Primary schools teach programming with robots that pupils aged eight and over share in pairs. They need a programmable two-wheel robot car that drives on desks and printed floor maps. It follows a line, stops before obstacles, draws with a felt pen and obeys spoken commands without a network. Pupils write programs in blocks or Python, then choose and start them on the robot itself. Teachers want the electronics visible, one switch that stops the drive, and repairs with a screwdriver.

The robot lives in a dry classroom and is stored in a divided tray. It must take the add-on modules that schools already own: some have four-contact plugs (4P4C, often sold as RJ11), others three-pin leads at 2.54 mm pitch.

| Need | Target or limit |
|---|---|
| Volume | 5,000 a year |
| Length × width × height | at most 120 × 120 × 75 mm |
| Mass | at most 250 g |
| Top speed | 0.2 to 0.35 m/s |
| Ground | 5° ramp; mat edges 1 mm high |
| Pen | 8 mm thick, 10 g; point within 1 mm of the turning centre |
| Line | black, 25 mm wide |
| Obstacles | found from 5 cm to 2 m |
| Supply | rechargeable, 3.7 V nominal |
| Running | 2.5 h at a mean of 1.3 W |
| Recharge | full in a 40-minute break, by USB-C |
| Add-ons | two RJ11 and four three-pin leads, 0.5 A at 5 V together |
| Cost to make | at most €30, with the first year's share of tooling |

# The design

**What the brief asks of the drive**

At 250 g the robot weighs 2.45 N. I expect its centre of mass about 26 mm ahead of the axle. With a third support 59 mm ahead, that support carries 26/59, or 1.1 N, and the wheels 1.35 N.

On the 5° ramp the slope takes 2.45 × 0.087 = 0.21 N. A dry ball support drags about 0.25 × 1.1 = 0.28 N, and the tyres 0.04 N. Together that is 0.53 N, or 0.53/2 × 0.021 = 0.0056 N m at each 42 mm wheel. Rubber at a friction of 0.6 grips with 0.81 N.

**Design decisions**

1. **The circuit board is the chassis.** A moulded tub with a small board inside would need a large tool and a loom to every sensor. A 1.6 mm FR4 board carries the load and the wiring together, which serves the cost limit. The robot's weight at midspan bends it by 2.45 × 59/4 = 36 N mm. Over only 40 mm of width that is 36/(40 × 1.6²/6) = 2 MPa. The board is 99 mm wide with a round nose, and narrows to 61 mm between the wheels.

2. **The pen stands on the axle line.** A pen at the nose would draw an arc whenever the robot turns on the spot; on the axle it draws a corner. So the middle of the axle must stay free. A snap-in guide holds the pen upright over 12 mm. With all play taken up, its point strays 0.15 + (0.15 + 0.28) × 4/12.3 + 0.1 = 0.4 mm, if the barrel is 8 mm thick down to the guide's end, 4 mm above the paper.

3. **Two small gearmotors lie crosswise.** Common plastic toy gearmotors, about 70 mm long and 19 mm thick along the axle, would have to lie lengthways. Even with 18.5 mm tyres at the 120 mm limit, they leave 45 mm between them, too little for a 53 mm cell lying across. The 12 × 10 mm metal gearmotors end 6.5 mm from the centre, encoder magnets included, so an 8 mm pen passes with 2.5 mm on each side.

4. **The gear ratio is 100:1, for speed.** The motor turns at about 12,500 rpm on 5 V, so the wheel turns at 125 rpm and the robot does 0.275 m/s. At 50:1 it would do 0.55 m/s, and at 150:1 only 0.18 m/s; both miss the target. Stalled, the motor draws 5/(24 + 1.7) = 0.195 A and gives 0.195 × 3.8 mN m/A × 100 × 0.65 = 0.048 N m. It is rated at 0.016 N m, against 0.0056 needed. The gearbox's plain front bush carries the wheel, and its middle plate steadies the shaft's tail.

5. **The motors lie on the board under moulded brackets.** This sets the deck at 16 mm, 5 mm below the axle. A rubber pad presses each motor down, and a key between the gearbox plates stops it from sliding.

6. **The third support is a ball.** A swivel caster kicks the nose sideways when the robot reverses, and the pen would draw that. A 10 mm acetal ball in a nylon socket has no trail. The socket ends 1.7 mm above the floor. Its two screws meet nuts soldered to the board; loose nuts would take a small spanner besides the screwdriver.

7. **The cell lies on the deck, under the controller.** Under the board there are 14.4 mm to the floor, less than the 14.5 mm pack. On top, the pack reaches 15.7 mm above the deck. The controller therefore stands on 16 mm supports, and its base plate keeps the cell from jumping out.

8. **One 14500 pack, charged at 1 A.** 3.7 V × 1 Ah = 3.7 Wh, which lasts 2.8 h at 1.3 W. A thermistor in the pack lets the charger stop outside 0 to 43 °C. A converter makes 5 V at 2.1 A. The full load is two stalled motors 0.42 (5/24 each, leaving out the bridge's 1.7 Ω), controller 0.75, logic 0.08 and add-ons with the ranger 0.78, together 2.03 A. An almost empty cell then gives 3.8 A, so the plug has two 2 A contacts for each pole. That is at 3.3 V; below 3.3 × 3.8/4 = 3.1 V they would be overloaded, so a cut-off voltage has to be set before the chassis board's release. The slide switch at the tail cuts the converter, and with it the motors.

9. **The controller's case is a stack of laser-cut clear sheets.** Two moulded clear shells would look tidier, but need two large polished tools. Five acrylic sheets need none and show the electronics. With the board between them they are 2 + 5 + 2 + 1.6 + 2 + 2 = 14.6 mm high. The 1.6 mm display has 0.4 mm over it. Screws from above and below meet in four brass spacers, which hexagons in one frame keep from turning.

10. **Sensors and sockets go round the nose.** Four reflective sensors look down from 7.4 mm. The inner pair, at 8.5 mm from the centre, lies over a 25 mm line; the outer pair, at 24 mm, lies beside it. An ultrasonic module plugs in upright, and a card face is pushed over its cans. The RJ11 jacks sit at the front corners, turned outward. The three-pin ports hang under the side edges.

**How the pieces are made**

- Boards: etched, routed and reflowed. The chassis has two layers; the controller has four, with ground and 3.3 V planes.
- Brackets, hubs, cell holder, pen guide and joystick cap: injection-moulded ABS. The caster holder is PA6 for its springing jaws, and the button caps are clear PC. Openings are formed where the mould's halves meet, many of them on faces leaning 3°, so no tool needs a slide.
- Tyres: natural rubber, pressed round a loose core, with beads 2.5% under their seat.
- Card, labels and pads: cut on steel-rule dies.
- Bought: gearmotors with encoders, pack, ranger, ball, display, speaker, connectors, switches and fasteners.

**Cables**

- A six-way lead arches from each encoder to the tail.
- Five short cores join the pack to its keyed plug.
- The speaker's leads are 70 mm long, so the base can lie beside the open case while they are plugged in.
- No cable crosses a moving joint.

**Assembly**

1. Solder and test both boards.
2. Screw on the caster holder and snap in the ball. Snap in the pen guide and screw down the cell holder.
3. Lay in the motors, fasten the brackets and plug in the leads. Stretch the tyres over the hubs and press the wheels on.
4. Snap in the cell and plug it in.
5. Build the controller, plug it onto its header and fasten its supports with four screws from below.
6. Push the card over the ranger's cans and plug in the ranger.

For service, those four screws free the controller and open the way to the cell.

**Check against the brief**

| Target | Verdict |
|---|---|
| Size | met: 105 × 107 × 64.5 mm, over cans, ports and ear tips |
| Mass | met by estimate: 205 g; to be weighed |
| Speed | met by calculation: 0.275 m/s unloaded, about 0.24 on the ramp |
| Ramp | torque and grip suffice on paper; to be tested |
| Mat edge | missed from rest: the lowest fixed part is 1.7 mm up, but from rest the ball needs 1.1 × tan 37° = 0.8 N to climb 1 mm even without friction, as much as the tyres grip; it needs a run-up, which is to be tested. A larger ball and more weight over the wheels have to be worked out; the inner line sensors, which all but touch the ball's holder, must then make room, and the board may need a cut-out |
| Pen | 0.4 mm of the 1 mm allowed, with a straight barrel; one that tapers higher up tilts further, so the schools' pen has to be measured and the guide fitted to it before release |
| Line | spacing fits; reading from 7.4 mm to be tested |
| Obstacles | within the module's rating, 2 cm to 4 m; to be tested at 34 mm above the floor |
| Supply | met: 3.7 V |
| Running at 1.3 W | 2.8 h on paper; to be tested. 2.5 h takes 88% of a new cell's charge, so converter losses and ageing have to be worked out |
| Recharge in 40 min | missed: 1 A gives at most 0.67 Ah, two thirds; charging faster would overrate the cell. Is that enough for the buyer, at 0.67 × 3.7/1.3 = 1.9 h of running, or must I look for a pack rated for well over 1.5 A? |
| Add-ons | sockets met; 0.78 A by design, ranger included, to be bench-tested with the converter |
| Cost | not costed; the board as frame, the sheet case and moulds without slides serve it, but parts, labour and tooling must be added up against €30 before release |
| Volume | 5,000 a year suits these processes |
| Repairs | met: a screwdriver undoes every fastener, as the caster holder's nuts are soldered to the board |

Programming, choosing and starting programs by joystick and buttons, and voice commands are to be tested on the first robots.

Trade-offs that I accept:

- The pen has to come out before the programming cable goes in.
- The button caps grip their plungers only lightly, as polycarbonate cracks under lasting strain; feet under the lid keep them in.
- The line sensors' lead order must be checked on one sensor before boards are ordered.

Open points, not yet in the model that follows:

- Ball and balance: they can change the chassis board and the caster holder, so they hold up the release of both.
- Pack: a faster one needs a higher charging current from the chassis board and may not fit the cell holder, so the buyer's answer holds up the release of these two as well as the order for packs.
- Radio: the case screws, and nearer still the joystick's steel body, stand closer to the antenna than its maker's 15 mm, so range needs a test. If it falls short, the radio must move or get an outside antenna.

design.py (build123d, millimetres) builds the pieces and their assembly, and ends with product, the parts list, where each made piece names the folder of its shop programs. Its other words: bodies: what moves as one, the first standing still; joins: how the copies of a body hold; joints: a tree, each at 0 in the pose drawn; holds_by: the pair that keeps a setting, or hand, or load; couples: gears, screws, belts and cables; rolls: how it runs on the floor; cables: drawn only; order: each copy with the way it comes from, and how far; show: about six seconds of the product at work; along: threaded on before the wire is fixed; yearly: how many are made in a year; spec: the ratings, loads, sizes and flows of such a product; turn: leaves its place by turning; drives: what moves each axis; tools: tool points with their payload; unit: two parts of one bought reducer or screw. Part 1 of 3:

FILE: design.py
"""WeeeCore Bot: a two-wheel classroom robot. The nose points to -y; the origin is on the floor under the axle's middle."""

import math

from build123d import *


UP = (Align.CENTER, Align.CENTER, Align.MIN)
DOWN = (Align.CENTER, Align.CENTER, Align.MAX)
SIDES = (-1, 1)
DRAFT = 1  # degrees, on moulded walls
SHUT_OFF = 3  # degrees, on the edges of openings where a mould's halves slide shut on each other
SHUT_OFF_SLOPE = math.tan(math.radians(SHUT_OFF))
PITCH = 2.54  # headers, ports and leads
POST = 0.64  # square header pin
BOARD_T = 1.6
GRIP = 0.03  # a socket is this much under its pin or plug
LEAD, THIN_LEAD = 3.1, 0.5  # leads below their seat, as clipped, and the thickness of fine ones
ZH_HOLE, THIN_LEAD_HOLE, POST_HOLE, WIDE_LEAD_HOLE = 0.7, 0.8, 1, 1.1  # plated holes

# Fasteners: ISO 7045 pan heads, soldered nuts, DIN 985 lock nuts
M2, M2_CLEAR = 2, 2.3
HEAD_D, HEAD_H = 4, 1.6
NUT_AF, NUT_H, LOCK_NUT_H = 4, 1.6, 2.8
WAFER_D, WAFER_H = 4.5, 0.6  # M2 wafer heads, low enough to pass over the jacks
WAFER_L = 5  # stops short of the lid's screw in the spacer, also with the thinnest sheets
M3, M3_CLEAR, M3_HEAD_D, M3_HEAD_H = 3, 3.3, 5.6, 2.4
TAPPER, TAPPER_L, TAPPER_PILOT, TAPPER_CLEAR, TAPPER_HEAD_D, TAPPER_HEAD_H = 2.2, 6.5, 1.7, 2.4, 4.2, 1.8  # thread-forming

# Wheels
WHEEL_D, WHEEL_W, TRACK = 42, 18.5, 83
AXLE_Z = WHEEL_D / 2
GROOVES, GROOVE_W, GROOVE_DEEP, GROOVE_WAVE = 20, 1.3, 1.1, 0.9
TYRE_WALL = 2.8
SEAT_R, RIM_HALF = 12.5, 8.2  # the seat of the tyre's beads
BAND_R, BAND_HALF = 13.5, 5.8  # keeps the beads apart
RIM_IN_R, WEB_T, WEB_SUNK = 11, 1.6, 0.7
WEB_OUT = RIM_HALF - WEB_SUNK
BOSS_D, RIBS, RIB_T = 6.6, 6, 1
RIM_TEETH, RIM_TOOTH_W, RIM_TOOTH_H = 12, 2.6, 1.5
SEAT_PLAY, CRUSH, CRUSH_R = 0.06, 0.2, 0.3  # a moulded seat is over its shaft, and its crush ribs are under it
CRUSH_L = 5  # the ribs in the hub
TYRE_STRETCH = 0.025  # the beads are this share under their seat
CORNER_R = 0.5  # inside corners of mouldings

# N20 gearmotor: 12 x 10 gearbox, 3 mm D shaft, two M1.6 threads 9 apart
MOTOR_W, MOTOR_H, GEARBOX_L, CAN_L, END_CAP_L = 12, 10, 9, 13.8, 1.2
MOTOR_X = 34.5  # the gearbox's front
SHAFT_D, SHAFT_FLAT, SHAFT_L = 3, 2.5, 10
BUSH_D, BUSH_H, FACE_HOLES = 4, 0.8, 9
PLATE_T, MID_PLATE = 0.8, 5.2  # MID_PLATE: behind the front
GEAR_RATIO, SPINDLE_D, LAYSHAFTS = 100, 1, [(3.2, -1.5), (-3.2, 1.5)]
MOTOR_BACK = GEARBOX_L + CAN_L + END_CAP_L
ENCODER_T, ENCODER_RISE, ENCODER_SOCKET_UP = 1, 9.5, 5.2
MAGNET_D, MAGNET_T = 7.6, 2
HUB_MOUTH = MOTOR_X + BUSH_H + 0.4 - TRACK / 2  # along the axle, from the wheel's middle
HUB_FLOOR = MOTOR_X + SHAFT_L - TRACK / 2
DECK_Z = AXLE_Z - MOTOR_H / 2  # the chassis board's top
BELLY_Z = DECK_Z - BOARD_T

# Motor leads: JST ZH, six ways at 1.5
ZH_WAYS, ZH_PITCH = 6, 1.5
ZH_L, ZH_W, ZH_H, ZH_FLOOR, ZH_PLUG_H = 10.5, 3.5, 4.5, 1, 5
ZH_PINS = [((k - (ZH_WAYS - 1) / 2) * ZH_PITCH, 0) for k in range(ZH_WAYS)]
TAIL_SOCKET_X, TAIL_SOCKET_Y = 13, 13.5

# Motor bracket
BRACKET_X, BRACKET_L, BRACKET_WALL, BRACKET_ROOF = 23, 12.5, 1.2, 1.5  # BRACKET_L: at its feet
EAR_Y, EAR_D, EAR_H, EAR_FLOOR = 9.4, 7.2, 4.4, 1.8
PAD_L, PAD_W, PAD_T, PAD_X = 7, 3, 1, -1.5  # rubber of 40 Shore A, between the roof and the motor's can
PAD_SQUEEZE = 0.2  # with the feet flat on the board; it then presses with about 18 N
PAD_SEAT = MOTOR_H + PAD_T - PAD_SQUEEZE
KEY_W, KEY_H = 5, 0.8  # drops between the gearbox's plates

# Ball caster
BALL_D, CASTER_Y = 10, -59
CASTER_D, CASTER_BORE, CASTER_SLOT, CASTER_FLARE, CASTER_DROP = 14.6, 10.3, 5.4, 35, 3.3  # CASTER_FLARE: degrees, of the slot's mouths
FLANGE_T, CASTER_SCREW_X, CASTER_EAR_D = 2.5, 9.5, 5.2
LIP_X, LIP_W, LIP_DOWN, WINDOW_IN, WINDOW_OUT = 4.65, 4.4, 2.15, 4.3, 5.3  # the lips that the ball snaps past
DISH_R, DISH_DEEP = 2.9, 0.8
FLANGE_TOP = BELLY_Z - BALL_D / 2  # above the ball's centre

# Chassis board
NOSE_R, NOSE_Y, SHOULDER_Y, TAIL_W, TAIL_Y = 49.5, -33.5, -23, 61, 18
PEG_HOLE_D, PEG_HOLES = 4.8, [(-8, -13), (8, -13)]  # for building-brick pins, 8 mm grid

# Pen guide: it snaps into the board and hangs under it, so that a pen stands upright on the axle
PEN_D, PEN_PLAY, PEN_MOUTH = 8, 0.3, 9
GUIDE_D, GUIDE_PLAY, GUIDE_DROP, GUIDE_RIM_D, GUIDE_RIM_H = 10.6, 0.2, 12, 12.2, 0.9
GUIDE_ARM_W, GUIDE_ARM_ROOT, GUIDE_SLIT, GUIDE_BARB = 3.8, 9.5, 0.8, 0.5  # arm and slits, at the root
GUIDE_HOLE_D = GUIDE_D + GUIDE_PLAY
DEEP_DRAFT = 0.6  # degrees, on the tall thin walls of guide and cell holder

# RJ11 jacks, 4P4C: plug opening 7.75 x 6.85, latch upward
JACK_W, JACK_L, JACK_H, JACK_R, JACK_ANGLE = 10.2, 13, 15, 48.9, 34
JACK_MOUTH_W, JACK_MOUTH_H, JACK_SILL, JACK_DEEP = 7.75, 6.85, 3.7, 10.5
JACK_PINS = [(-9 - PITCH * (k % 2), (k - 1.5) * PITCH / 2) for k in range(4)]
JACK_PEGS, JACK_PEG_D = [(-5.4, -3.4), (-5.4, 3.4)], 2.4
LABEL_T = 0.1

# Three-pin ports: KK 2.54 right-angle headers with a friction lock
PORT_R, PORT_ANGLES = 40.3, (9.5, 20.5)
PORT_BACK, PORT_T, PORT_H, PORT_LOCK, PORT_PIN_UP = 2, 3.4, 5.8, 8, 3.1
PORT_PINS = [(0, (k - 1) * PITCH) for k in range(3)]

# Line sensors (TCRT5000) and infrared receiver (TSOP34838)
SENSOR_XS, SENSOR_Y, SENSOR_W, SENSOR_L, SENSOR_H = (-24, -8.5, 8.5, 24), -69.7, 5.8, 10.2, 7
SENSOR_PINS = [(x * PITCH / 2, y * 2.75) for y in SIDES for x in SIDES]  # collector and emitter at the peg's end, anode and cathode at the cut corners
SENSOR_CLIPS, SENSOR_CLIP_HOLE, SENSOR_CLIP_W, SENSOR_CLIP_L = [(s * 1.9, 0) for s in SIDES], 2.5, 1.5, 3.4
SENSOR_PEG, SENSOR_PEG_HOLE = (2.45, -4.65), 1  # lets it in one way round only
RECEIVER_Y, RECEIVER_W, RECEIVER_H, RECEIVER_T, RECEIVER_UP = -79, 6, 7, 3.9, 3.9
RECEIVER_PINS = [((k - 1) * PITCH, 0) for k in range(3)]

# USB-C sockets: opening 8.34 x 2.56
USB_W, USB_H, USB_L, USB_MOUTH_W, USB_MOUTH_H, USB_DEEP = 8.94, 3.26, 7.3, 8.34, 2.56, 6.2
USB_LEGS = [(x, y * 4.32, long) for x, long in ((-2.6, 1.2), (-6.78, 1.7)) for y in SIDES]  # with each slot's length
USB_SLOT_W, CHARGE_Y = 0.6, -29.5
USB_PEGS, USB_PEG_D, USB_PEG_HOLE = [(-6.25, s * 2.89) for s in SIDES], 0.5, 0.65

# Power switch
SWITCH_L, SWITCH_W, SWITCH_H, SWITCH_Y, SWITCH_TRAVEL, LEVER_W, LEVER_L = 12, 5.5, 5, 14.5, 3, 3, 4
SWITCH_PINS = [((k - 1) * 4, -5) for k in range(3)]
SWITCH_LEGS = [(s * (SWITCH_L / 2 - 0.2), 0) for s in SIDES]

# Cell: a 14500 pack, with its protection circuit and thermistor under the sleeve, in a holder
CELL_D, CELL_L, CELL_Y = 14.5, 53, -32.5
HOLDER_L, HOLDER_W, HOLDER_H, HOLDER_FLOOR, HOLDER_SILL, HOLDER_GAP = 57, 17.6, 15, 1.2, 6.7, 47
CELL_UP, CELL_ROOM = HOLDER_FLOOR + CELL_D / 2, CELL_D + 0.3
FINGER_W, FINGER_ROOT, FINGER_H, FINGER_SLIT = 8, 2.2, 13, 1  # two fingers snap over the cell
FINGER_LIP, FINGER_LIP_W, FINGER_LIP_UP = 0.5, 6, CELL_UP + 2.8
HOLDER_BOSSES, HOLDER_BOSS_D, HOLDER_BOSS_H = [(24, 11), (-14, -11)], 5, 6

# The cell's lead: JST PH, five ways at 2.0, on a keyed surface-mount header
PH_WAYS, PH_PITCH, PH_AT = 5, 2, (-21.5, -16.8)
PH_L, PH_W, PH_H, PH_FLOOR, PH_PLUG_H = 12, 5, 6.6, 1.8, 6.8
PH_PINS = [((k - (PH_WAYS - 1) / 2) * PH_PITCH, 0) for k in range(PH_WAYS)]

# Ultrasonic ranger (HC-SR04) and face card
RANGER_W, RANGER_H, RANGER_Y, RANGER_Z = 45, 20, -72, 34.2
EYE_D, EYE_L, EYE_APART, EYE_MOUTH = 16, 12, 26, 12.8
MESH_PITCH, MESH_WIRE = 0.7, 0.14
CRYSTAL_UP, RANGER_PIN_DOWN = 7.7, 8.4
RANGER_PINS = [((k - 1.5) * PITCH, 0) for k in range(4)]
RANGER_SOCKET_H = 5.7
RANGER_SOCKET_Y = RANGER_Y + BOARD_T + PITCH / 2
CARD_T, CARD_GRIP, FACE_W, FACE_H, FACE_UP = 0.5, 0.3, 50.8, 38.6, 2.3
EAR_OUTER = [(22.5, 8.4), (25.05, 19.6), (23.9, 30.4)]  # root, widest place and tip, from the cans' line
EAR_INNER = [(13.6, 26.9), (5, 20)]
BROW_SLOT, MOUTH_SLOT, MOUTH_DOWN = (11.8, 5.3), (11.8, 4), 7.6

# Controller: clear layers round a board, from below
CASE_W, CASE_D, CASE_Y = 84, 44, -36.5
SUPPORT_H, SUPPORT_AF = 16, 5.5
SUPPORT_HOLES = [(-33, 0), (33, 0), (16, 16), (-16, -16)]  # beyond joystick and buttons, and at the rear and front edges
THIN, THICK, FRAME_W, FRAME_BOSS_D = 2, 5, 3, 7.8  # extruded sheet: 2 mm is held to 0.2 either way
SPACER_H, SPACER_AF, SPACER_PLAY, SPACER_CLEAR = 6, 3, 0.15, 3.6  # the case's screws meet in hexagon spacers
BASE_Z = DECK_Z + SUPPORT_H
DEEP_FRAME_Z = BASE_Z + THIN
LOWER_FRAME_Z = DEEP_FRAME_Z + THICK
CORE_Z = LOWER_FRAME_Z + THIN
FASCIA_Z = CORE_Z + BOARD_T
LID_Z = FASCIA_Z + THIN
TOP_Z = LID_Z + THIN
CASE_SCREW_R = 18.2  # from the centre of each round end


def case_screw(side, angle):
    return (side * (CASE_W - CASE_D) / 2 + CASE_SCREW_R * math.cos(math.radians(angle)), CASE_SCREW_R * math.sin(math.radians(angle)))


CASE_SCREWS = [case_screw(-1, 98), case_screw(1, 30), case_screw(-1, 227), case_screw(1, -70)]
SUPPORTS = [(x, y + CASE_Y) for x, y in SUPPORT_HOLES]

# On the controller, from its centre
STICK_AT, STICK_W, STICK_H, STICK_PIVOT, STICK_TILT = (-25.4, 0), 10, 3.8, 2, 5
STICK_LUGS = [(s * (STICK_W / 2 + 0.3), y) for s in SIDES for y in (3, 0, -3)]
STEM_D, STEM_SQUARE, STEM_SHOULDER, STEM_TOP = 3.4, 2.4, 5.7, 8.2
STICK_CAP_D, STICK_CAP_H, STICK_NECK_D, STICK_NECK_H = 8.5, 2.8, 5.4, 0.9
BUTTONS_AT, BUTTON_W, BUTTON_BODY_H, BUTTON_H, PLUNGER_D, BUTTON_TRAVEL = [(26.3, 6), (26.3, -6)], 6, 3.5, 7, 3.5, 0.25
BUTTON_CAP_D, BUTTON_CAP_Z, BUTTON_CAP_H, BUTTON_CAP_ROUND, BUTTON_NECK_D, BUTTON_NECK_Z = 7.4, 4.6, 3.8, 1, 5.8, 4.1
LEG_W, LEG_IN, LEG_OUT, FOOT_Y, FOOT_Z, FOOT_T = 4.4, 3.3, 4.2, 5.3, 0.7, 1  # a cap's two legs straddle the switch, and their feet lie under the lid
BUTTON_GRIP = 0.03  # light, as polycarbonate cracks under a lasting strain: the ribs only steady the cap, and its feet hold it
BUTTON_WINDOW = 2 * LEG_OUT + 0.4
DISPLAY_AT, DISPLAY_W, DISPLAY_L, DISPLAY_T, SCREEN_W = (0, -1.5), 26.2, 29.2, 1.6, 23.4  # DISPLAY_T: with its adhesive film
RIBBON_W, RIBBON_T, RIBBON_SLOT_Y, RIBBON_SOCKET_Y, RIBBON_LOOP = 6.5, 0.2, -17.4, -7, (3, 4.5)  # RIBBON_LOOP: its slack, wide and deep
RADIO_ANGLE, ANTENNA_ROOT, ANTENNA_L, ANTENNA_W = 165, 12, 6.2, 18  # the ESP32's antenna lies between two screws, beyond the joystick
ANTENNA_AT = Pos(-(CASE_W - CASE_D) / 2, 0) * Rot(0, 0, RADIO_ANGLE) * Pos(ANTENNA_ROOT, 0)
LAMPS, LAMP_PITCH, LAMP_Y = 5, 7, 17
POWER_LAMP_AT, LIGHT_SENSOR_AT, MIC_AT, RESET_AT = (-17, 9.5), (-16.5, -2), (21.5, 16.3), (18.5, -16.3)
MIC_D, MIC_H, RESET_HOLE_D = 4, 1.5, 3
LINK_AT, LINK_SOCKET_H = (15, -13), 8.5  # 2 x 4 pins to the chassis
LINK_PINS = [((k - 1.5) * PITCH, s * PITCH / 2) for k in range(4) for s in SIDES]
LINK_GAP = 1  # between header and socket, for the scatter of the clear sheets' thickness
RISER_H = CORE_Z - LINK_SOCKET_H - LINK_GAP - DECK_Z
SPEAKER_AT, SPEAKER_D, SPEAKER_H, SPEAKER_RIM, SPEAKER_GASKET = (19.5, 2), 20, 4.5, 1.6, 1
SPEAKER_TRAY, SPEAKER_FLOOR_D, SPEAKER_CUP_D = 2.5, 14.6, 10
SPEAKER_TAGS = [(s, -(SPEAKER_FLOOR_D + SPEAKER_CUP_D) / 4, -SPEAKER_TRAY - 1.1) for s in SIDES]
GRILLE = [(-6, 8.5), (-2, 14), (2, 14), (6, 8.5)]  # each slot's place and length
SPEAKER_SOCKET_AT, SH_W, SH_L, SH_H, SH_PLUG_OUT = (33, 1), 4, 4.25, 2.9, 2  # JST SH, two ways at 1.0


def round_the_nose(radius, angle, side, z):
    """A place that faces outward on the nose's arc, `angle` forward of straight sideways."""
    return Pos(0, NOSE_Y, z) * Rot(0, 0, -angle if side > 0 else 180 + angle) * Pos(radius, 0)


FLIP = Rot(180, 0, 0)  # for what hangs under a board
BY_SIDE = [Rot(0, 0, 180), Rot(0, 0, 0)]  # the robot's right (-x), then its left (+x)
MOTORS_AT = [turn * Location(Plane((MOTOR_X, 0, AXLE_Z), x_dir=(0, 1, 0), z_dir=(1, 0, 0))) for turn in BY_SIDE]
WHEELS_AT = [at * Pos(0, 0, TRACK / 2 - MOTOR_X) for at in MOTORS_AT]
BRACKETS_AT = [turn * Pos(BRACKET_X, 0, DECK_Z) for turn in BY_SIDE]
ENCODER_SOCKETS_AT = [at * Pos(0, ENCODER_SOCKET_UP, ZH_W / 2 - MOTOR_BACK) * Rot(-90, 0, 0) * Rot(0, 0, 180) for at in MOTORS_AT]
TAIL_SOCKETS_AT = [Pos(s * TAIL_SOCKET_X, TAIL_SOCKET_Y, DECK_Z) for s in SIDES]
JACKS_AT = [round_the_nose(JACK_R, JACK_ANGLE, s, DECK_Z) for s in SIDES]
PORTS_AT = [round_the_nose(PORT_R, angle, s, BELLY_Z) * FLIP for s in SIDES for angle in PORT_ANGLES]
SENSORS_AT = [Pos(x, SENSOR_Y, BELLY_Z) * FLIP for x in SENSOR_XS]
RECEIVER_AT = Pos(0, RECEIVER_Y, DECK_Z)
CHARGE_AT = Pos(-NOSE_R, CHARGE_Y, DECK_Z) * Rot(0, 0, 180)
SWITCH_AT = Pos(0, SWITCH_Y, DECK_Z)
HOLDER_AT = Pos(0, CELL_Y, DECK_Z)
CELL_SOCKET_AT = Pos(*PH_AT, DECK_Z)
RANGER_SOCKET_AT = Pos(0, RANGER_SOCKET_Y, DECK_Z)
SOLDERED_ABOVE = [(at, pin) for at in SENSORS_AT for pin in SENSOR_PINS]
SOLDERED_BELOW = [(at, pin) for at, pins in [(RECEIVER_AT, RECEIVER_PINS), (RANGER_SOCKET_AT, RANGER_PINS), *[(jack, JACK_PINS) for jack in JACKS_AT]] for pin in pins]
RANGER_AT = Pos(0, RANGER_Y, RANGER_Z) * Rot(90, 0, 0)
RISER_AT = Pos(LINK_AT[0], LINK_AT[1] + CASE_Y, DECK_Z)
BRACKET_SCREWS = [(s * BRACKET_X, t * EAR_Y) for s in SIDES for t in SIDES]
CASTER_SCREWS = [(s * CASTER_SCREW_X, CASTER_Y) for s in SIDES]
ON_CORE, UNDER_CORE = Pos(0, CASE_Y, FASCIA_Z), Pos(0, CASE_Y, CORE_Z)
PROGRAM_AT = Pos(0, CASE_D / 2) * Rot(0, 0, 90) * FLIP  # the programming socket
SPEAKER_PLACE = Pos(SPEAKER_AT[0], SPEAKER_AT[1] + CASE_Y, DEEP_FRAME_Z) * Rot(0, 180, 0)
SPEAKER_SOCKET_PLACE = UNDER_CORE * Pos(*SPEAKER_SOCKET_AT) * Rot(0, 180, 0)


def spots(place, points):
    """Where a part's leads meet its board."""
    return [tuple((place * Pos(x, y)).position)[:2] for x, y in points]


HOLDER_SCREWS = spots(HOLDER_AT, HOLDER_BOSSES)

# The drill for each kind of lead in the chassis board
LEAD_HOLES = [
    (THIN_LEAD_HOLE, spots(RECEIVER_AT, RECEIVER_PINS) + [p for at in JACKS_AT for p in spots(at, JACK_PINS)]),
    (ZH_HOLE, [p for at in TAIL_SOCKETS_AT for p in spots(at, ZH_PINS)]),
    (POST_HOLE, [p for at in SENSORS_AT for p in spots(at, SENSOR_PINS)] + [p for at in PORTS_AT for p in spots(at, PORT_PINS)]),
    (POST_HOLE, spots(RANGER_SOCKET_AT, RANGER_PINS) + spots(RISER_AT, LINK_PINS)),
    (WIDE_LEAD_HOLE, spots(SWITCH_AT, SWITCH_PINS + SWITCH_LEGS)),
]
SCREW_HOLES = [(M2_CLEAR, BRACKET_SCREWS + CASTER_SCREWS), (TAPPER_CLEAR, HOLDER_SCREWS), (M3_CLEAR, SUPPORTS)]
PLAIN_HOLES = [
    (PEG_HOLE_D, PEG_HOLES),
    (JACK_PEG_D + 0.1, [p for at in JACKS_AT for p in spots(at, JACK_PEGS)]),
    (SENSOR_CLIP_HOLE, [p for at in SENSORS_AT for p in spots(at, SENSOR_CLIPS)]),
    (SENSOR_PEG_HOLE, [p for at in SENSORS_AT for p in spots(at, [SENSOR_PEG])]),
]


# ---------------------------------------------------------------- boards

def chassis_outline():
    with BuildSketch() as outline:
        with BuildLine():
            ThreePointArc((-NOSE_R, NOSE_Y), (0, NOSE_Y - NOSE_R), (NOSE_R, NOSE_Y))
            half = [(NOSE_R, NOSE_Y), (NOSE_R, SHOULDER_Y), (TAIL_W / 2, SHOULDER_Y), (TAIL_W / 2, TAIL_Y)]
            Polyline(*half, *[(-x, y) for x, y in reversed(half)])
        make_face()
        fillet(outline.vertices().group_by(Axis.Y)[-1], 5)
        fillet(outline.vertices().filter_by_position(Axis.Y, SHOULDER_Y - 0.1, SHOULDER_Y + 0.1), 1.5)
        Circle(GUIDE_HOLE_D / 2, mode=Mode.SUBTRACT)
    return outline.sketch


def usb_slots(place):
    with BuildSketch() as slots:
        for x, y, long in USB_LEGS:
            with Locations(*spots(place, [(x, y)])):
                SlotOverall(long, USB_SLOT_W, rotation=90 * (abs(Plane(place).x_dir.Y) > 0.5))
        with Locations(*spots(place, USB_PEGS)):
            Circle(USB_PEG_HOLE / 2)
    return slots.sketch


def make_chassis_board():
    with BuildPart() as board:
        with BuildSketch():
            add(chassis_outline())
            for d, places in SCREW_HOLES + PLAIN_HOLES + LEAD_HOLES:
                with Locations(*places):
                    Circle(d / 2, mode=Mode.SUBTRACT)
            add(usb_slots(CHARGE_AT), mode=Mode.SUBTRACT)
        extrude(amount=BOARD_T)
    return board.part


def case_outline(hole_d=M2_CLEAR):
    with BuildSketch() as outline:
        SlotOverall(CASE_W, CASE_D)
        with Locations(*CASE_SCREWS):
            Circle(hole_d / 2, mode=Mode.SUBTRACT)
    return outline.sketch


def core_outline():
    with BuildSketch() as outline:
        add(case_outline())
        with Locations((0, RIBBON_SLOT_Y)):
            SlotOverall(RIBBON_W + 2.5, 1.2, mode=Mode.SUBTRACT)  # the display's ribbon passes here
    return outline.sketch


def make_controller_board():
    with BuildPart() as board:
        with BuildSketch():
            add(core_outline())
            add(usb_slots(PROGRAM_AT), mode=Mode.SUBTRACT)
        extrude(amount=BOARD_T)
    return board.part


# ---------------------------------------------------------------- the controller's clear case and caps

def frame_outline(usb_gap, hole_d=M2_CLEAR):
    with BuildSketch() as room:
        SlotOverall(CASE_W - 2 * FRAME_W, CASE_D - 2 * FRAME_W)
        with Locations(*CASE_SCREWS):
            Circle(FRAME_BOSS_D / 2, mode=Mode.SUBTRACT)
        fillet([v for v in room.vertices() if any(abs(math.dist((v.X, v.Y), at) - FRAME_BOSS_D / 2) < 0.01 for at in CASE_SCREWS)
                and math.hypot(max(abs(v.X) - (CASE_W - CASE_D) / 2, 0), v.Y) > CASE_D / 2 - FRAME_W - 0.01], 1)
    with BuildSketch() as frame:
        add(case_outline(hole_d))
        add(room.sketch, mode=Mode.SUBTRACT)
        if usb_gap:
            with Locations((0, CASE_D / 2)):
                Rectangle(USB_W + 1.5, 4 * FRAME_W, mode=Mode.SUBTRACT)  # for the programming socket
    return frame.sketch


def make_base_plate():
    with BuildPart() as plate:
        with BuildSketch():
            add(case_outline())
            with Locations(*SUPPORT_HOLES):
                Circle(M3_CLEAR / 2, mode=Mode.SUBTRACT)
            with Locations(LINK_AT):
                RectangleRounded(4 * PITCH + 1.5, 2 * PITCH + 1.5, 0.5, mode=Mode.SUBTRACT)  # for the link socket
            for x, long in GRILLE:
                with Locations((SPEAKER_AT[0] + x, SPEAKER_AT[1])):
                    SlotOverall(long, THIN, rotation=90, mode=Mode.SUBTRACT)
        extrude(amount=THIN)
    return plate.part


def make_deep_frame():
    with BuildPart() as frame:
        extrude(frame_outline(usb_gap=True, hole_d=SPACER_CLEAR), amount=THICK)
    return frame.part


def make_lower_frame():
    with BuildPart() as frame:
        with BuildSketch():
            add(frame_outline(usb_gap=True))
            with Locations(*CASE_SCREWS):
                RegularPolygon((SPACER_AF + SPACER_PLAY) / 2, 6, major_radius=False, mode=Mode.SUBTRACT)  # keeps the spacers from turning
            with Locations(ANTENNA_AT):
                RectangleRounded(ANTENNA_L + 0.4, ANTENNA_W + 0.8, 0.6, align=(Align.MIN, Align.CENTER), mode=Mode.SUBTRACT)  # room for the antenna's corners
        extrude(amount=THIN)
    return frame.part


def make_upper_frame():
    with BuildPart() as frame:
        extrude(frame_outline(usb_gap=False), amount=THIN)
    return frame.part


def make_lid():
    with BuildPart() as lid:
        with BuildSketch():
            add(case_outline())
            with Locations(STICK_AT):
                RectangleRounded(STICK_W + 1.2, STICK_W + 1.2, 0.8, mode=Mode.SUBTRACT)
            with Locations(*BUTTONS_AT):
                RectangleRounded(BUTTON_WINDOW, BUTTON_WINDOW, 0.8, mode=Mode.SUBTRACT)  # they pass the caps' heads, but not their feet
            with Locations(MIC_AT):
                Circle(THIN / 2, mode=Mode.SUBTRACT)  # for sound
            with Locations(RESET_AT):
                Circle(RESET_HOLE_D / 2, mode=Mode.SUBTRACT)  # clears the reset key, which a pin can press
        extrude(amount=THIN)
    return lid.part


def crush_rib(long):
    """Hangs from a seat's floor; its cone leads the shaft on."""
    with BuildPart() as rib:
        Cylinder(CRUSH_R, long - 0.8, align=DOWN)
        with Locations((0, 0, -long)):
            Cone(CRUSH_R / 2, CRUSH_R, 0.8, align=UP)
    return rib.part


def make_joystick_cap():
    with BuildPart() as cap:
        with BuildSketch(Plane.XY.offset(STICK_NECK_H)):
            Circle(STICK_CAP_D / 2)
        extrude(amount=STICK_CAP_H, taper=2 * DRAFT)
        fillet(cap.edges().group_by(Axis.Z)[-1], 0.6)
        with BuildSketch(Plane.XY.offset(STICK_NECK_H)):
            Circle(STICK_NECK_D / 2)
        extrude(amount=-STICK_NECK_H, taper=2 * DRAFT)
        fillet(cap.faces().filter_by(Plane.XY).sort_by(Axis.Z)[1].inner_wires()[0].edges(), CORNER_R)
        with BuildSketch():
            Rectangle(STEM_SQUARE + SEAT_PLAY, STEM_SQUARE + SEAT_PLAY)
        extrude(amount=STEM_TOP - STEM_SHOULDER, mode=Mode.SUBTRACT)
        chamfer(cap.faces().sort_by(Axis.Z)[0].inner_wires()[0].edges(), 0.3)
        with Locations((0, 0, STEM_TOP - STEM_SHOULDER)):
            with PolarLocations((STEM_SQUARE - CRUSH) / 2 + CRUSH_R, 4):
                add(crush_rib(STEM_TOP - STEM_SHOULDER - 0.5))
    return cap.part


def make_button_cap():
    """The board's top is at z = 0."""
    waist = BUTTON_CAP_Z + BUTTON_CAP_ROUND
    lean = (waist - FOOT_Z) * math.tan(math.radians(DEEP_DRAFT))
    with BuildPart() as cap:
        with BuildSketch(Plane.YZ):  # legs and feet
            Polygon((LEG_IN - (waist - FOOT_Z) * SHUT_OFF_SLOPE, waist), (LEG_IN, FOOT_Z), (FOOT_Y, FOOT_Z), (FOOT_Y, FOOT_Z + FOOT_T), (LEG_OUT, FOOT_Z + FOOT_T),
                    (LEG_OUT - lean, waist - 0.5), (LEG_OUT - lean - 0.5, waist), align=None)
            mirror(about=Plane.YZ)
        extrude(amount=LEG_W, both=True)
        with BuildSketch(Plane.XY.offset(FOOT_Z)):
            Rectangle(LEG_W, 3 * FOOT_Y)
        extrude(amount=waist, taper=DRAFT, mode=Mode.INTERSECT)
        with BuildSketch(Plane.XY.offset(BUTTON_NECK_Z)):
            Circle(BUTTON_NECK_D / 2)
            Rectangle(LEG_W - 0.2, 2 * LEG_IN)
        extrude(amount=waist - BUTTON_NECK_Z)
        with BuildSketch(Plane.XZ) as head:
            with Locations((0, BUTTON_CAP_Z)):
                Rectangle(BUTTON_CAP_D / 2, BUTTON_CAP_H, align=(Align.MIN, Align.MIN))
            low, high = head.vertices().group_by(Axis.X)[-1].sort_by(Axis.Y)
            fillet(low, BUTTON_CAP_ROUND)
            fillet(head.vertices().sort_by_distance(high)[0], 2 * BUTTON_CAP_ROUND)
        revolve(axis=Axis.Z)
        with Locations((0, 0, BUTTON_H)):
            Cylinder((PLUNGER_D + SEAT_PLAY) / 2, BUTTON_H, align=DOWN, mode=Mode.SUBTRACT)
            with PolarLocations((PLUNGER_D - BUTTON_GRIP) / 2 + CRUSH_R, 3):
                add(crush_rib(BUTTON_H - BUTTON_NECK_Z - 0.5))
        with Locations((0, 0, BUTTON_NECK_Z)):
            Cone(PLUNGER_D / 2 + 0.3, PLUNGER_D / 2 - 0.1, 0.4, align=UP, mode=Mode.SUBTRACT)  # leads the plunger in
    return cap.part


# ---------------------------------------------------------------- wheels, brackets, caster

def d_section(over=0.0):
    """The motor's D shaft, its flat toward +y."""
    with BuildSketch() as section:
        Circle((SHAFT_D + over) / 2)
        with Locations((0, SHAFT_FLAT - SHAFT_D / 2 + over / 2)):
            Rectangle(SHAFT_D, SHAFT_D, align=(Align.CENTER, Align.MIN), mode=Mode.SUBTRACT)
    return section.sketch


def make_hub():
    lean = math.tan(math.radians(DRAFT))
    web_in = WEB_OUT - WEB_T
    with BuildPart() as hub:
        with BuildSketch(Plane.XZ) as section:
            with BuildLine():
                Polyline((0, HUB_MOUTH), (BOSS_D / 2 - 0.3, HUB_MOUTH), (BOSS_D / 2, web_in), (RIM_IN_R - 0.25, web_in), (RIM_IN_R, -RIM_HALF),
                         (SEAT_R - 0.05, -RIM_HALF), (SEAT_R, -BAND_HALF), (BAND_R - BAND_HALF * lean - 0.3, -BAND_HALF), (BAND_R - BAND_HALF * lean, 0.3 - BAND_HALF), (BAND_R, 0),
                         (BAND_R - BAND_HALF * lean, BAND_HALF - 0.3), (BAND_R - BAND_HALF * lean - 0.3, BAND_HALF), (SEAT_R, BAND_HALF), (SEAT_R - 0.05, RIM_HALF),
                         (RIM_IN_R, RIM_HALF), (RIM_IN_R - WEB_SUNK, WEB_OUT), (SHAFT_D / 2 + 0.3, WEB_OUT), (SHAFT_D / 2 + 0.1, HUB_FLOOR + 1.4), (0, HUB_FLOOR + 1.4), close=True)
            make_face()
            fillet(section.vertices().filter_by_position(Axis.Y, web_in - 0.01, WEB_OUT + 0.01).filter_by_position(Axis.X, BOSS_D / 2 - 0.1, RIM_IN_R), CORNER_R)
        revolve(axis=Axis.Z)
        with BuildSketch(Plane.XY.offset(web_in)):
            with PolarLocations((RIM_IN_R + BOSS_D / 2) / 2, RIBS):
                Rectangle(RIM_IN_R - BOSS_D / 2 + 1.4, RIB_T + 0.1)
        extrude(amount=-web_in, taper=DRAFT / 2)
        with BuildSketch(Plane.XY.offset(-RIM_HALF)):
            with PolarLocations((RIM_IN_R + SEAT_R) / 2 - 0.05, RIM_TEETH):
                Rectangle(1.1, RIM_TOOTH_W)
        extrude(amount=-RIM_TOOTH_H, taper=2 * DRAFT)
        with BuildSketch(Plane.XY.offset(HUB_MOUTH)):
            add(d_section(SEAT_PLAY))
        extrude(amount=HUB_FLOOR - HUB_MOUTH, mode=Mode.SUBTRACT)
        with Locations((0, 0, HUB_MOUTH)):
            Cone(SHAFT_D / 2 + 0.3, SHAFT_D / 2 - 0.6, 0.9, align=UP, mode=Mode.SUBTRACT)  # leads the shaft in
        with Locations((0, 0, HUB_FLOOR)):  # two ribs on the round, two on the flat
            with PolarLocations((SHAFT_D - CRUSH) / 2 + CRUSH_R, 2, start_angle=210, angular_range=240):
                add(crush_rib(CRUSH_L))
            with Locations(*[(s * 0.6, SHAFT_FLAT - SHAFT_D / 2 - CRUSH / 2 + CRUSH_R) for s in SIDES]):
                add(crush_rib(CRUSH_L))
    return hub.part


def make_tyre():
    crown, side = WHEEL_D / 2, WHEEL_W / 2
    with BuildPart() as carcass:  # what the grooves leave standing
        with BuildSketch(Plane.XZ):
            with BuildLine():
                floor = crown - GROOVE_DEEP
                ThreePointArc((floor - 0.5, -5), (floor, 0), (floor - 0.5, 5))
                for s in SIDES:
                    ThreePointArc((floor - 0.5, s * 5), (floor - 1.9, s * 7.3), (crown - 5.6, s * (side + 0.3)))
                Polyline((crown - 5.6, side + 0.3), (0, side + 0.3), (0, -side - 0.3), (crown - 5.6, -side - 0.3))
            make_face()
        revolve(axis=Axis.Z)
    with BuildPart() as groove:
        with BuildSketch(Plane.YZ.offset(crown - 7)):
            with BuildLine():
                for off in (-GROOVE_W / 2, GROOVE_W / 2):
                    for s in SIDES:
                        ThreePointArc((off, 0), (off + s * GROOVE_WAVE, s * side / 2), (off - s * 0.3, s * (side + 1)))
                for s in SIDES:
                    Line((-GROOVE_W / 2 - s * 0.3, s * (side + 1)), (GROOVE_W / 2 - s * 0.3, s * (side + 1)))
            make_face()
        extrude(amount=8)
        add(carcass.part, mode=Mode.SUBTRACT)
    with BuildPart() as tyre:
        with BuildSketch(Plane.XZ):
            with BuildLine():
                bead = SEAT_R * (1 - TYRE_STRETCH)
                ThreePointArc((crown - 0.4, -4.9), (crown, 0), (crown - 0.4, 4.9))
                ThreePointArc((crown - TYRE_WALL - 0.25, -4), (crown - TYRE_WALL, 0), (crown - TYRE_WALL - 0.25, 4))
                for s in SIDES:
                    ThreePointArc((crown - 0.4, s * 4.9), (crown - 1.6, s * 7.3), (crown - 4.1, s * (side - 0.4)))
                    ThreePointArc((crown - 4.1, s * (side - 0.4)), (crown - 6.3, s * side), (bead, s * (RIM_HALF + 0.3)))
                    Polyline((bead, s * (RIM_HALF + 0.3)), (bead, s * BAND_HALF), (BAND_R + 0.2, s * BAND_HALF), (crown - 6, s * (side - TYRE_WALL)))
                    ThreePointArc((crown - 6, s * (side - TYRE_WALL)), (crown - 4, s * 5.6), (crown - TYRE_WALL - 0.25, s * 4))
            make_face()
        revolve(axis=Axis.Z)
        with PolarLocations(0, GROOVES, start_angle=180 / GROOVES):
            add(groove.part, mode=Mode.SUBTRACT)
    return tyre.part


def bracket_side():
    """The bracket's body, seen along y; its ends lean, as the motor's tunnel opens in them."""
    with BuildSketch(Plane.XZ) as side:
        Trapezoid(BRACKET_L, PAD_SEAT + BRACKET_ROOF, 90 - SHUT_OFF, align=(Align.CENTER, Align.MIN))
    return side.sketch


def make_motor_bracket():
    room, ceiling = MOTOR_W + 0.1, MOTOR_H + 0.1
    gap_from, gap_to = MOTOR_X - GEARBOX_L + PLATE_T - BRACKET_X, MOTOR_X - MID_PLATE - PLATE_T - BRACKET_X
    with BuildPart() as bracket:
        with BuildSketch():
            Rectangle(BRACKET_L, room + 2 * BRACKET_WALL + 0.3)
        extrude(amount=PAD_SEAT + BRACKET_ROOF, taper=DRAFT)
        extrude(bracket_side(), amount=MOTOR_W, both=True, mode=Mode.INTERSECT)
        fillet(bracket.edges().group_by(Axis.Z)[-1].filter_by(Axis.X), BRACKET_WALL)
        with BuildSketch():
            SlotCenterToCenter(2 * EAR_Y, EAR_D, rotation=90)
        extrude(amount=EAR_H, taper=DRAFT)
        with BuildSketch(Plane.YZ) as tunnel:
            Trapezoid(room + 0.3, ceiling, 90 - 0.6, align=(Align.CENTER, Align.MIN))
            fillet(tunnel.vertices().group_by(Axis.Y)[-1], CORNER_R)
            with Locations((0, ceiling)):
                Trapezoid(KEY_W + 1.6, PAD_SEAT - ceiling, 45, align=(Align.CENTER, Align.MIN))  # the pad's channel
        extrude(amount=BRACKET_L, both=True, mode=Mode.SUBTRACT)
        with BuildSketch(Plane.XY.offset(PAD_SEAT)):
            with Locations(((gap_from + gap_to) / 2, 0)):
                Rectangle(gap_to - gap_from - 0.1, KEY_W)
        extrude(amount=MOTOR_H - KEY_H - PAD_SEAT, taper=2 * DRAFT)
        with BuildSketch(Plane.XY.offset(EAR_H)):
            with Locations((0, -EAR_Y), (0, EAR_Y)):
                RegularPolygon(NUT_AF / 2 + 0.1, 6, major_radius=False)  # keeps the nut from turning
        extrude(amount=EAR_FLOOR - EAR_H, taper=DRAFT, mode=Mode.SUBTRACT)
        with Locations((0, -EAR_Y), (0, EAR_Y)):
            Cylinder(M2_CLEAR / 2, EAR_H, align=UP, mode=Mode.SUBTRACT)
    return bracket.part


def make_motor_pad():
    with BuildPart() as pad:
        with BuildSketch():
            RectangleRounded(PAD_L, PAD_W, 0.5)
        extrude(amount=PAD_T)
    return pad.part


def caster_windows():
    """The room above each lip, open through the flange."""
    high = FLANGE_TOP + LIP_DOWN
    flare = high * SHUT_OFF_SLOPE
    with BuildPart() as windows:
        with BuildSketch(Plane.XZ):
            with BuildLine():
                Polyline((WINDOW_IN, -LIP_DOWN), (LIP_X, -LIP_DOWN), (WINDOW_OUT, -1.15), (WINDOW_OUT + 0.15, FLANGE_TOP), (WINDOW_IN - flare, FLANGE_TOP), close=True)
            make_face()
        extrude(amount=LIP_W, both=True)
        with BuildSketch(Plane.YZ):
            with Locations((0, -LIP_DOWN)):
                Trapezoid(LIP_W + 2 * flare, high, 90 + SHUT_OFF, align=(Align.CENTER, Align.MIN))
        extrude(amount=CASTER_D, mode=Mode.INTERSECT)
        mirror(about=Plane.YZ)
    return windows.part

def make_caster_holder():
    roof = FLANGE_TOP - FLANGE_T
    lean = math.asin((CASTER_D - CASTER_EAR_D) / 2 / CASTER_SCREW_X)
    with BuildPart() as holder:
        with BuildSketch(Plane.XY.offset(roof)):
            Circle(CASTER_D / 2)
        extrude(amount=-roof - CASTER_DROP, taper=0.7)
        chamfer(holder.edges().group_by(Axis.Z)[0], 0.4)
        with Locations((0, 0, -CASTER_DROP)):
            Cone(CASTER_BORE / 2 + 0.1, CASTER_BORE / 2, roof + CASTER_DROP, align=UP, mode=Mode.SUBTRACT)
        with BuildSketch(Plane.XZ):  # two springy jaws
            with Locations((0, -CASTER_DROP)):
                Trapezoid(CASTER_SLOT + 0.3, roof + CASTER_DROP, 90 - DRAFT, align=(Align.CENTER, Align.MIN))
        extrude(amount=CASTER_D, both=True, mode=Mode.SUBTRACT)
        with BuildSketch(Plane.XY.offset(-CASTER_DROP)):  # the slot flares at both mouths
            with PolarLocations(CASTER_D / 2, 2, start_angle=90):
                Trapezoid(CASTER_D * math.tan(math.radians(CASTER_FLARE)), CASTER_D / 4, 90 - CASTER_FLARE, rotation=90, align=(Align.CENTER, Align.MIN))
        extrude(amount=roof + CASTER_DROP, taper=DRAFT, mode=Mode.SUBTRACT)
        with BuildSketch(Plane.XZ):
            with BuildLine():
                Polyline((LIP_X, -LIP_DOWN), (LIP_X, -2.6), (WINDOW_OUT, -CASTER_DROP), (WINDOW_OUT + 0.3, -CASTER_DROP), (WINDOW_OUT + 0.3, -1.15), (WINDOW_OUT, -1.15), close=True)
            make_face()
            mirror(about=Plane.YZ)
        extrude(amount=LIP_W / 2 - 0.05, both=True)
        with BuildSketch(Plane.XY.offset(roof)):
            with BuildLine():
                big = (CASTER_D / 2 * math.sin(lean), CASTER_D / 2 * math.cos(lean))
                small = (CASTER_SCREW_X + CASTER_EAR_D / 2 * math.sin(lean), CASTER_EAR_D / 2 * math.cos(lean))
                for s in SIDES:
                    ThreePointArc((-big[0], s * big[1]), (0, s * CASTER_D / 2), (big[0], s * big[1]))
                    ThreePointArc((s * small[0], -small[1]), (s * (CASTER_SCREW_X + CASTER_EAR_D / 2), 0), (s * small[0], small[1]))
                    for t in SIDES:
                        Line((s * big[0], t * big[1]), (s * small[0], t * small[1]))
            make_face()
        extrude(amount=FLANGE_T, dir=(0, 0, 1))
        with BuildSketch(Plane.XZ):  # the dished seat that the ball runs in
            with BuildLine():
                rim = BALL_D / 2 - DISH_DEEP
                RadiusArc((0, BALL_D / 2), (DISH_R, rim), BALL_D / 2 + 0.5)
                Polyline((DISH_R, rim), (DISH_R + 0.5, rim), (DISH_R + 0.6, roof), (0, roof), (0, BALL_D / 2))
            make_face()
        revolve(axis=Axis.Z)
        with BuildSketch(Plane.XY.offset(FLANGE_TOP)):
            Circle(DISH_R - 0.6)
        extrude(amount=0.2 - FLANGE_T, taper=5 * DRAFT, mode=Mode.SUBTRACT)  # cored out
        add(caster_windows(), mode=Mode.SUBTRACT)
        with Locations((-CASTER_SCREW_X, 0, roof), (CASTER_SCREW_X, 0, roof)):
            Cylinder(M2_CLEAR / 2, FLANGE_T, align=UP, mode=Mode.SUBTRACT)
    return holder.part


def make_caster_ball():
    with BuildPart() as ball:
        Sphere(BALL_D / 2)
    return ball.part


# ---------------------------------------------------------------- pen guide and cell holder

def guide_barbs():
    """The two barbs, which the arms carry under the board."""
    wall, tip = GUIDE_D / 2 - 0.1, GUIDE_D / 2 + GUIDE_BARB
    with BuildPart() as barbs:
        with BuildSketch(Plane.YZ):  # the sloping top takes up the scatter of the board's thickness
            with Locations((0, -BOARD_T)):
                Polygon((wall - 0.6, 0), (wall - 0.6, -3.6), (wall - 0.3, -3.6), (tip, -0.7), (tip, -0.3), (wall, 0), align=None)
            mirror(about=Plane.YZ)
        extrude(amount=GUIDE_ARM_W / 2, both=True)
    return barbs.part


def guide_slits(arm_top=-BOARD_T):
    """The opening that frees the two tapered arms, seen along y."""
    with BuildSketch(Plane.XZ) as slits:
        with Locations((0, -GUIDE_ARM_ROOT)):
            Trapezoid(GUIDE_ARM_W + 2 * (GUIDE_SLIT + GUIDE_DROP * SHUT_OFF_SLOPE), GUIDE_DROP, 90 + SHUT_OFF, align=(Align.CENTER, Align.MIN))
            Trapezoid(GUIDE_ARM_W, GUIDE_ARM_ROOT + arm_top, 90 - SHUT_OFF, align=(Align.CENTER, Align.MIN), mode=Mode.SUBTRACT)
    return slits.sketch


def make_pen_guide():
    """The board's top is at z = 0."""
    bore = (PEN_D + PEN_PLAY) / 2
    with BuildPart() as guide:
        with BuildSketch():
            Circle(GUIDE_D / 2)
        extrude(amount=-GUIDE_DROP, taper=DEEP_DRAFT)
        Cylinder(GUIDE_RIM_D / 2, GUIDE_RIM_H, align=UP)
        chamfer(guide.edges().group_by(Axis.Z)[0] + guide.edges().group_by(Axis.Z)[-1], 0.3)
        add(guide_barbs())
        extrude(guide_slits(), amount=GUIDE_RIM_D, both=True, mode=Mode.SUBTRACT)
        with BuildSketch(Plane.XY.offset(-GUIDE_DROP)):
            Circle(bore)
        extrude(amount=GUIDE_DROP + GUIDE_RIM_H, taper=-DEEP_DRAFT, mode=Mode.SUBTRACT)
        with Locations((0, 0, GUIDE_RIM_H)):
            Cone(bore, PEN_MOUTH / 2, 0.6, align=DOWN, mode=Mode.SUBTRACT)  # leads the pen in
    return guide.part


def holder_windows():
    """The room under each finger's lip, open through the floor."""
    wall, lip, flare = CELL_ROOM / 2 + 0.12, CELL_D / 2 - FINGER_LIP, FINGER_LIP_UP * SHUT_OFF_SLOPE
    with BuildPart() as windows:
        with BuildSketch(Plane.YZ):
            Polygon((lip - 1 - flare, 0), (wall + 0.1, 0), (wall, CELL_UP + 0.5), (lip, FINGER_LIP_UP), (lip - 1, FINGER_LIP_UP), align=None)
            mirror(about=Plane.YZ)
        extrude(amount=FINGER_W, both=True)
        with BuildSketch(Plane.XZ):
            Trapezoid(FINGER_LIP_W + 0.2 + 2 * flare, FINGER_LIP_UP, 90 - SHUT_OFF, align=(Align.CENTER, Align.MIN))
        extrude(amount=HOLDER_W, both=True, mode=Mode.INTERSECT)
    return windows.part


def make_cell_holder():
    lip = CELL_D / 2 - FINGER_LIP
    with BuildPart() as tray:
        with BuildSketch():
            RectangleRounded(HOLDER_L, HOLDER_W, 1.8)
        extrude(amount=HOLDER_H, taper=DEEP_DRAFT)
        with BuildSketch():
            for x, y in HOLDER_BOSSES:
                with Locations((x, y - math.copysign(HOLDER_BOSS_D / 2, y))):
                    SlotCenterToCenter(HOLDER_BOSS_D, HOLDER_BOSS_D, rotation=90)
        extrude(amount=HOLDER_BOSS_H, taper=DRAFT)
        with BuildSketch(Plane.XY.offset(HOLDER_FLOOR)):
            RectangleRounded(CELL_L + 1, CELL_ROOM, CORNER_R)
        extrude(amount=HOLDER_H, taper=-DEEP_DRAFT, mode=Mode.SUBTRACT)
        with BuildSketch(Plane.XZ) as gap:  # room to take hold of the cell, and a slit on each side of the fingers
            with Locations((0, HOLDER_SILL)):
                Trapezoid(HOLDER_GAP, HOLDER_H, 90 + DRAFT, align=(Align.CENTER, Align.MIN))
            fillet(gap.vertices().group_by(Axis.Y)[0], 1.5)
            with Locations((0, FINGER_ROOT)):
                Trapezoid(FINGER_W + 2 * FINGER_SLIT, HOLDER_SILL, 90 + DRAFT, align=(Align.CENTER, Align.MIN))
                Trapezoid(FINGER_W, FINGER_H - FINGER_ROOT, 90 - DRAFT, align=(Align.CENTER, Align.MIN), mode=Mode.SUBTRACT)
            fillet(gap.vertices().group_by(Axis.Y)[0], 0.4)
        extrude(amount=HOLDER_W, both=True, mode=Mode.SUBTRACT)
        with BuildSketch(Plane.YZ):  # the lips, with their lead-in
            wall = CELL_ROOM / 2 + 0.5
            Polygon((wall, CELL_UP), (wall, FINGER_H), (wall - 0.3, FINGER_H), (lip, FINGER_LIP_UP + 0.4), (lip, CELL_UP), align=None)
            mirror(about=Plane.YZ)
        extrude(amount=FINGER_LIP_W / 2, both=True)
        add(holder_windows(), mode=Mode.SUBTRACT)
        with Locations(*HOLDER_BOSSES):
            Cylinder(TAPPER_PILOT / 2, HOLDER_BOSS_H, align=UP, mode=Mode.SUBTRACT)
    return tray.part


# ---------------------------------------------------------------- face card and labels

def make_face_card():
    with BuildPart() as card:
        with BuildSketch() as face:
            with BuildLine():
                ThreePointArc(*EAR_OUTER)
                ThreePointArc(EAR_OUTER[-1], *EAR_INNER)
                Line(EAR_INNER[-1], EAR_OUTER[0])
            make_face()
            fillet(face.vertices().sort_by(Axis.Y)[-1], 0.8)
            mirror(about=Plane.YZ)
            with Locations((0, FACE_UP)):
                Ellipse(FACE_W / 2, FACE_H / 2)
            with Locations((-EYE_APART / 2, 0), (EYE_APART / 2, 0)):
                Circle((EYE_D - CARD_GRIP) / 2, mode=Mode.SUBTRACT)
            with Locations((0, CRYSTAL_UP)):
                SlotOverall(*BROW_SLOT, mode=Mode.SUBTRACT)
            with Locations((0, -MOUTH_DOWN)):
                RectangleRounded(*MOUTH_SLOT, 1, mode=Mode.SUBTRACT)
        extrude(amount=CARD_T, dir=(0, 0, 1))
    return card.part


def make_jack_label():
    with BuildPart() as label:
        with BuildSketch():
            RectangleRounded(JACK_L - 0.2, JACK_W - 0.2, 0.5)
        extrude(amount=LABEL_T)
    return label.part


# ---------------------------------------------------------------- bought: gearmotor (front at z = 0, shaft to +z, flats to y)

def gear_section(tip_d, teeth):
    with BuildSketch() as section:
        Polygon(*[(r * math.cos(a := 2 * math.pi * (k + f) / teeth), r * math.sin(a)) for k in range(teeth)
                  for r, f in ((tip_d / 2 - 0.3, 0), (tip_d / 2, 0.35), (tip_d / 2, 0.65))], align=None)
    return section.sketch


def can_section(inset=0.0):
    with BuildSketch() as section:
        Circle(MOTOR_W / 2 - inset)
        Rectangle(MOTOR_W, MOTOR_H - 2 * inset, mode=Mode.INTERSECT)
    return section.sketch


def make_gearbox_frame():
    with BuildPart() as frame:
        for behind in (0, MID_PLATE, GEARBOX_L - PLATE_T):
            with BuildSketch(Plane.XY.offset(-behind)):
                RectangleRounded(MOTOR_W, MOTOR_H, 0.6)
            extrude(amount=-PLATE_T)
        with Locations(*[(s * (MOTOR_W / 2 - 1.3), s * (MOTOR_H / 2 - 1.3)) for s in SIDES]):
            Cylinder(1, GEARBOX_L, align=DOWN)
        Cylinder(BUSH_D / 2, BUSH_H, align=UP)  # the output's plain bush
        with Locations((0, 0, BUSH_H)):
            Cylinder(SHAFT_D / 2 + 0.02, BUSH_H + PLATE_T, align=DOWN, mode=Mode.SUBTRACT)
        with Locations((0, 0, -MID_PLATE)):
            Cylinder(0.77, PLATE_T, align=DOWN, mode=Mode.SUBTRACT)
        with Locations((0, 0, -GEARBOX_L)):
            Cylinder(1.3, PLATE_T, align=UP, mode=Mode.SUBTRACT)
        with Locations((-FACE_HOLES / 2, 0), (FACE_HOLES / 2, 0)):
            Cylinder(0.8, PLATE_T, align=DOWN, mode=Mode.SUBTRACT)
        with Locations(*[(x, y, -PLATE_T) for x, y in LAYSHAFTS]):
            Cylinder(0.7, GEARBOX_L - 2 * PLATE_T, align=DOWN, mode=Mode.SUBTRACT)
    return frame.part


def make_gear_train():
    with BuildPart() as gears:
        with Locations(*[(x, y, -PLATE_T) for x, y in LAYSHAFTS]):
            Cylinder(0.7, GEARBOX_L - 2 * PLATE_T, align=DOWN)
        for (x, y), wheels in zip(LAYSHAFTS, (((7.2, 5, 24), (4.3, 5.2, 26)), ((3.3, 5.2, 26), (1, 1.9, 9)))):
            for behind, tip_d, teeth in wheels:
                with BuildSketch(Plane.XY.offset(-behind)):
                    with Locations((x, y)):
                        add(gear_section(tip_d, teeth))
                extrude(amount=-0.7)
    return gears.part


def make_output_shaft():
    with BuildPart() as shaft:
        with Locations((0, 0, BUSH_H + 0.2)):
            Cylinder(SHAFT_D / 2, BUSH_H + 2.4, align=DOWN)
        extrude(d_section(), amount=SHAFT_L)
        chamfer(shaft.edges().group_by(Axis.Z)[-1], 0.2)
        with BuildSketch(Plane.XY.offset(-PLATE_T - 0.05)):
            add(gear_section(5.1, 24))
        extrude(amount=-1.2)
        Cylinder(0.75, MID_PLATE + PLATE_T, align=DOWN)  # its tail runs in the middle plate
    return shaft.part


def make_motor_can():
    with BuildPart() as can:
        with BuildSketch(Plane.XY.offset(-GEARBOX_L)):
            add(can_section())
        extrude(amount=-CAN_L)
        with Locations((0, 0, -GEARBOX_L - 1)):
            Cylinder(4, CAN_L, align=DOWN, mode=Mode.SUBTRACT)  # between the field magnets
        with Locations((0, 0, -GEARBOX_L)):
            Cylinder(SPINDLE_D / 2 + 0.02, 1, align=DOWN, mode=Mode.SUBTRACT)
        with Locations(*[(s * 2, t * MOTOR_H / 2, -GEARBOX_L - CAN_L / 2) for s in SIDES for t in SIDES]):
            Box(0.7, 0.4, 4.5, mode=Mode.SUBTRACT)  # dents that seat the magnets
    return can.part


def make_motor_end_cap():
    with BuildPart() as cap:
        with BuildSketch(Plane.XY.offset(-MOTOR_BACK)):
            add(can_section())
            Circle(SPINDLE_D / 2 + 0.02, mode=Mode.SUBTRACT)
        extrude(amount=END_CAP_L)
    return cap.part


def make_rotor():
    with BuildPart() as rotor:
        with Locations((0, 0, -MID_PLATE - PLATE_T - 0.3)):
            Cylinder(SPINDLE_D / 2, MOTOR_BACK + ENCODER_T + MAGNET_T + 0.7 - MID_PLATE - PLATE_T, align=DOWN)
        with BuildSketch(Plane.XY.offset(-GEARBOX_L + PLATE_T + 0.1)):
            add(gear_section(2, 9))
        extrude(amount=1.4)
        with BuildSketch(Plane.XY.offset(-GEARBOX_L - 2.5)):
            Circle(3.8)
            with PolarLocations(3.2, 3):
                Rectangle(2.6, 1, mode=Mode.SUBTRACT)  # three poles
        extrude(amount=-8)
        with Locations((0, 0, -GEARBOX_L - 1.05)):
            Cylinder(1.1, CAN_L - 1.1, align=DOWN)  # commutator and thrust collars
    return rotor.part


def make_encoder_magnet():
    with BuildPart() as magnet:
        with BuildSketch(Plane.XY.offset(-MOTOR_BACK - ENCODER_T - 1)):
            Circle(MAGNET_D / 2)
            Circle(SPINDLE_D / 2, mode=Mode.SUBTRACT)
        extrude(amount=-MAGNET_T)
    return magnet.part


def make_encoder_board():
    with BuildPart() as board:
        with BuildSketch(Plane.XY.offset(-MOTOR_BACK)):
            with Locations((0, 0.3 - MOTOR_H / 2)):
                RectangleRounded(MOTOR_W, ENCODER_RISE + MOTOR_H / 2 - 0.3, 1, align=(Align.CENTER, Align.MIN))
            Circle(1.2, mode=Mode.SUBTRACT)
        extrude(amount=-ENCODER_T)
        with Locations((0, 0, -MOTOR_BACK - ENCODER_T)):
            with PolarLocations(MAGNET_D / 2 + 1, 2, start_angle=45, angular_range=180):
                Box(1.4, 3, 3, align=DOWN)  # two Hall sensors, in quadrature
    return board.part


def zh_housing():
    with BuildPart() as housing:
        Box(ZH_L, ZH_W, ZH_H, align=UP)
        with Locations((0, 0, ZH_FLOOR)):
            Box(ZH_L - 1.2 - GRIP, ZH_W - 1 - GRIP, ZH_H, align=UP, mode=Mode.SUBTRACT)
            with Locations(*[(s * (ZH_L / 2 - 1.6), ZH_W / 2) for s in SIDES]):
                Box(0.8, 1.2, ZH_H, align=UP, mode=Mode.SUBTRACT)  # keyways
            with Locations(*ZH_PINS):
                Cylinder(THIN_LEAD / 2, 2.6, align=UP)
    return housing.part


def make_encoder_socket():
    return zh_housing()


def make_motor_socket():
    with BuildPart() as socket:
        add(zh_housing())
        with Locations(*ZH_PINS):
            Cylinder(THIN_LEAD / 2, LEAD, align=DOWN)
    return socket.part


def make_motor_plug():
    with BuildPart() as plug:
        Box(ZH_L - 1.2, ZH_W - 1, ZH_PLUG_H, align=UP)
        with Locations(*[(s * (ZH_L / 2 - 1.6), ZH_W / 2 - 0.5) for s in SIDES]):
            Box(0.7, 0.9, ZH_PLUG_H, align=UP)  # keys
        with Locations((0, 0, ZH_PLUG_H)):
            Box(ZH_L - 0.4, ZH_W - 1, 0.8, align=DOWN)
        with Locations(*ZH_PINS):
            Cylinder(THIN_LEAD / 2, 2.8, align=UP, mode=Mode.SUBTRACT)
    return plug.part


# ---------------------------------------------------------------- bought: parts of the chassis (seated on z = 0)

def make_jack():
    """The mouth faces +x, at x = 0."""
    with BuildPart() as jack:
        Box(JACK_L, JACK_W, JACK_H, align=(Align.MAX, Align.CENTER, Align.MIN))
        low = (Align.CENTER, Align.MIN)
        with BuildSketch(Plane.YZ):
            with Locations((0, JACK_SILL)):
                Rectangle(JACK_MOUTH_W, JACK_MOUTH_H, align=low)
                Rectangle(6.1, JACK_MOUTH_H + 1.9, align=low)  # steps for the latch
                Rectangle(3.3, JACK_MOUTH_H + 3.5, align=low)
        extrude(amount=-JACK_DEEP, mode=Mode.SUBTRACT)
        with BuildSketch(Plane.YZ):
            with Locations((0, 0.6)):
                Rectangle(JACK_MOUTH_W, JACK_SILL, align=low)
        extrude(amount=-1.2, mode=Mode.SUBTRACT)
        with BuildSketch(Plane.XZ) as relief:  # a notch in each side, over the peg
            with Locations((JACK_PEGS[0][0], 0)):
                Trapezoid(2.2, 1.7, 80, align=(Align.CENTER, Align.MIN))
            fillet(relief.vertices().group_by(Axis.Y)[-1], 0.5)
        notch = extrude(amount=0.5, both=True, mode=Mode.PRIVATE)
        with Locations((0, -JACK_W / 2), (0, JACK_W / 2)):
            add(notch, mode=Mode.SUBTRACT)
        with Locations(*JACK_PEGS):
            Cylinder(JACK_PEG_D / 2, LEAD + 0.3, align=DOWN)
        chamfer(jack.edges().group_by(Axis.Z)[0], 0.6)
    return jack.part


def make_jack_contacts():
    with BuildPart() as contacts:
        for x, y in JACK_PINS:
            with BuildSketch(Plane.XZ.offset(-y)):
                Polygon((-2, JACK_SILL), (-2.8, JACK_SILL), (-8, JACK_SILL + 2), (-7.9, JACK_SILL + 2.4), align=None)
            extrude(amount=0.2, both=True)
            with Locations((x, y)):
                Cylinder(THIN_LEAD / 2, LEAD, align=DOWN)
    return contacts.part
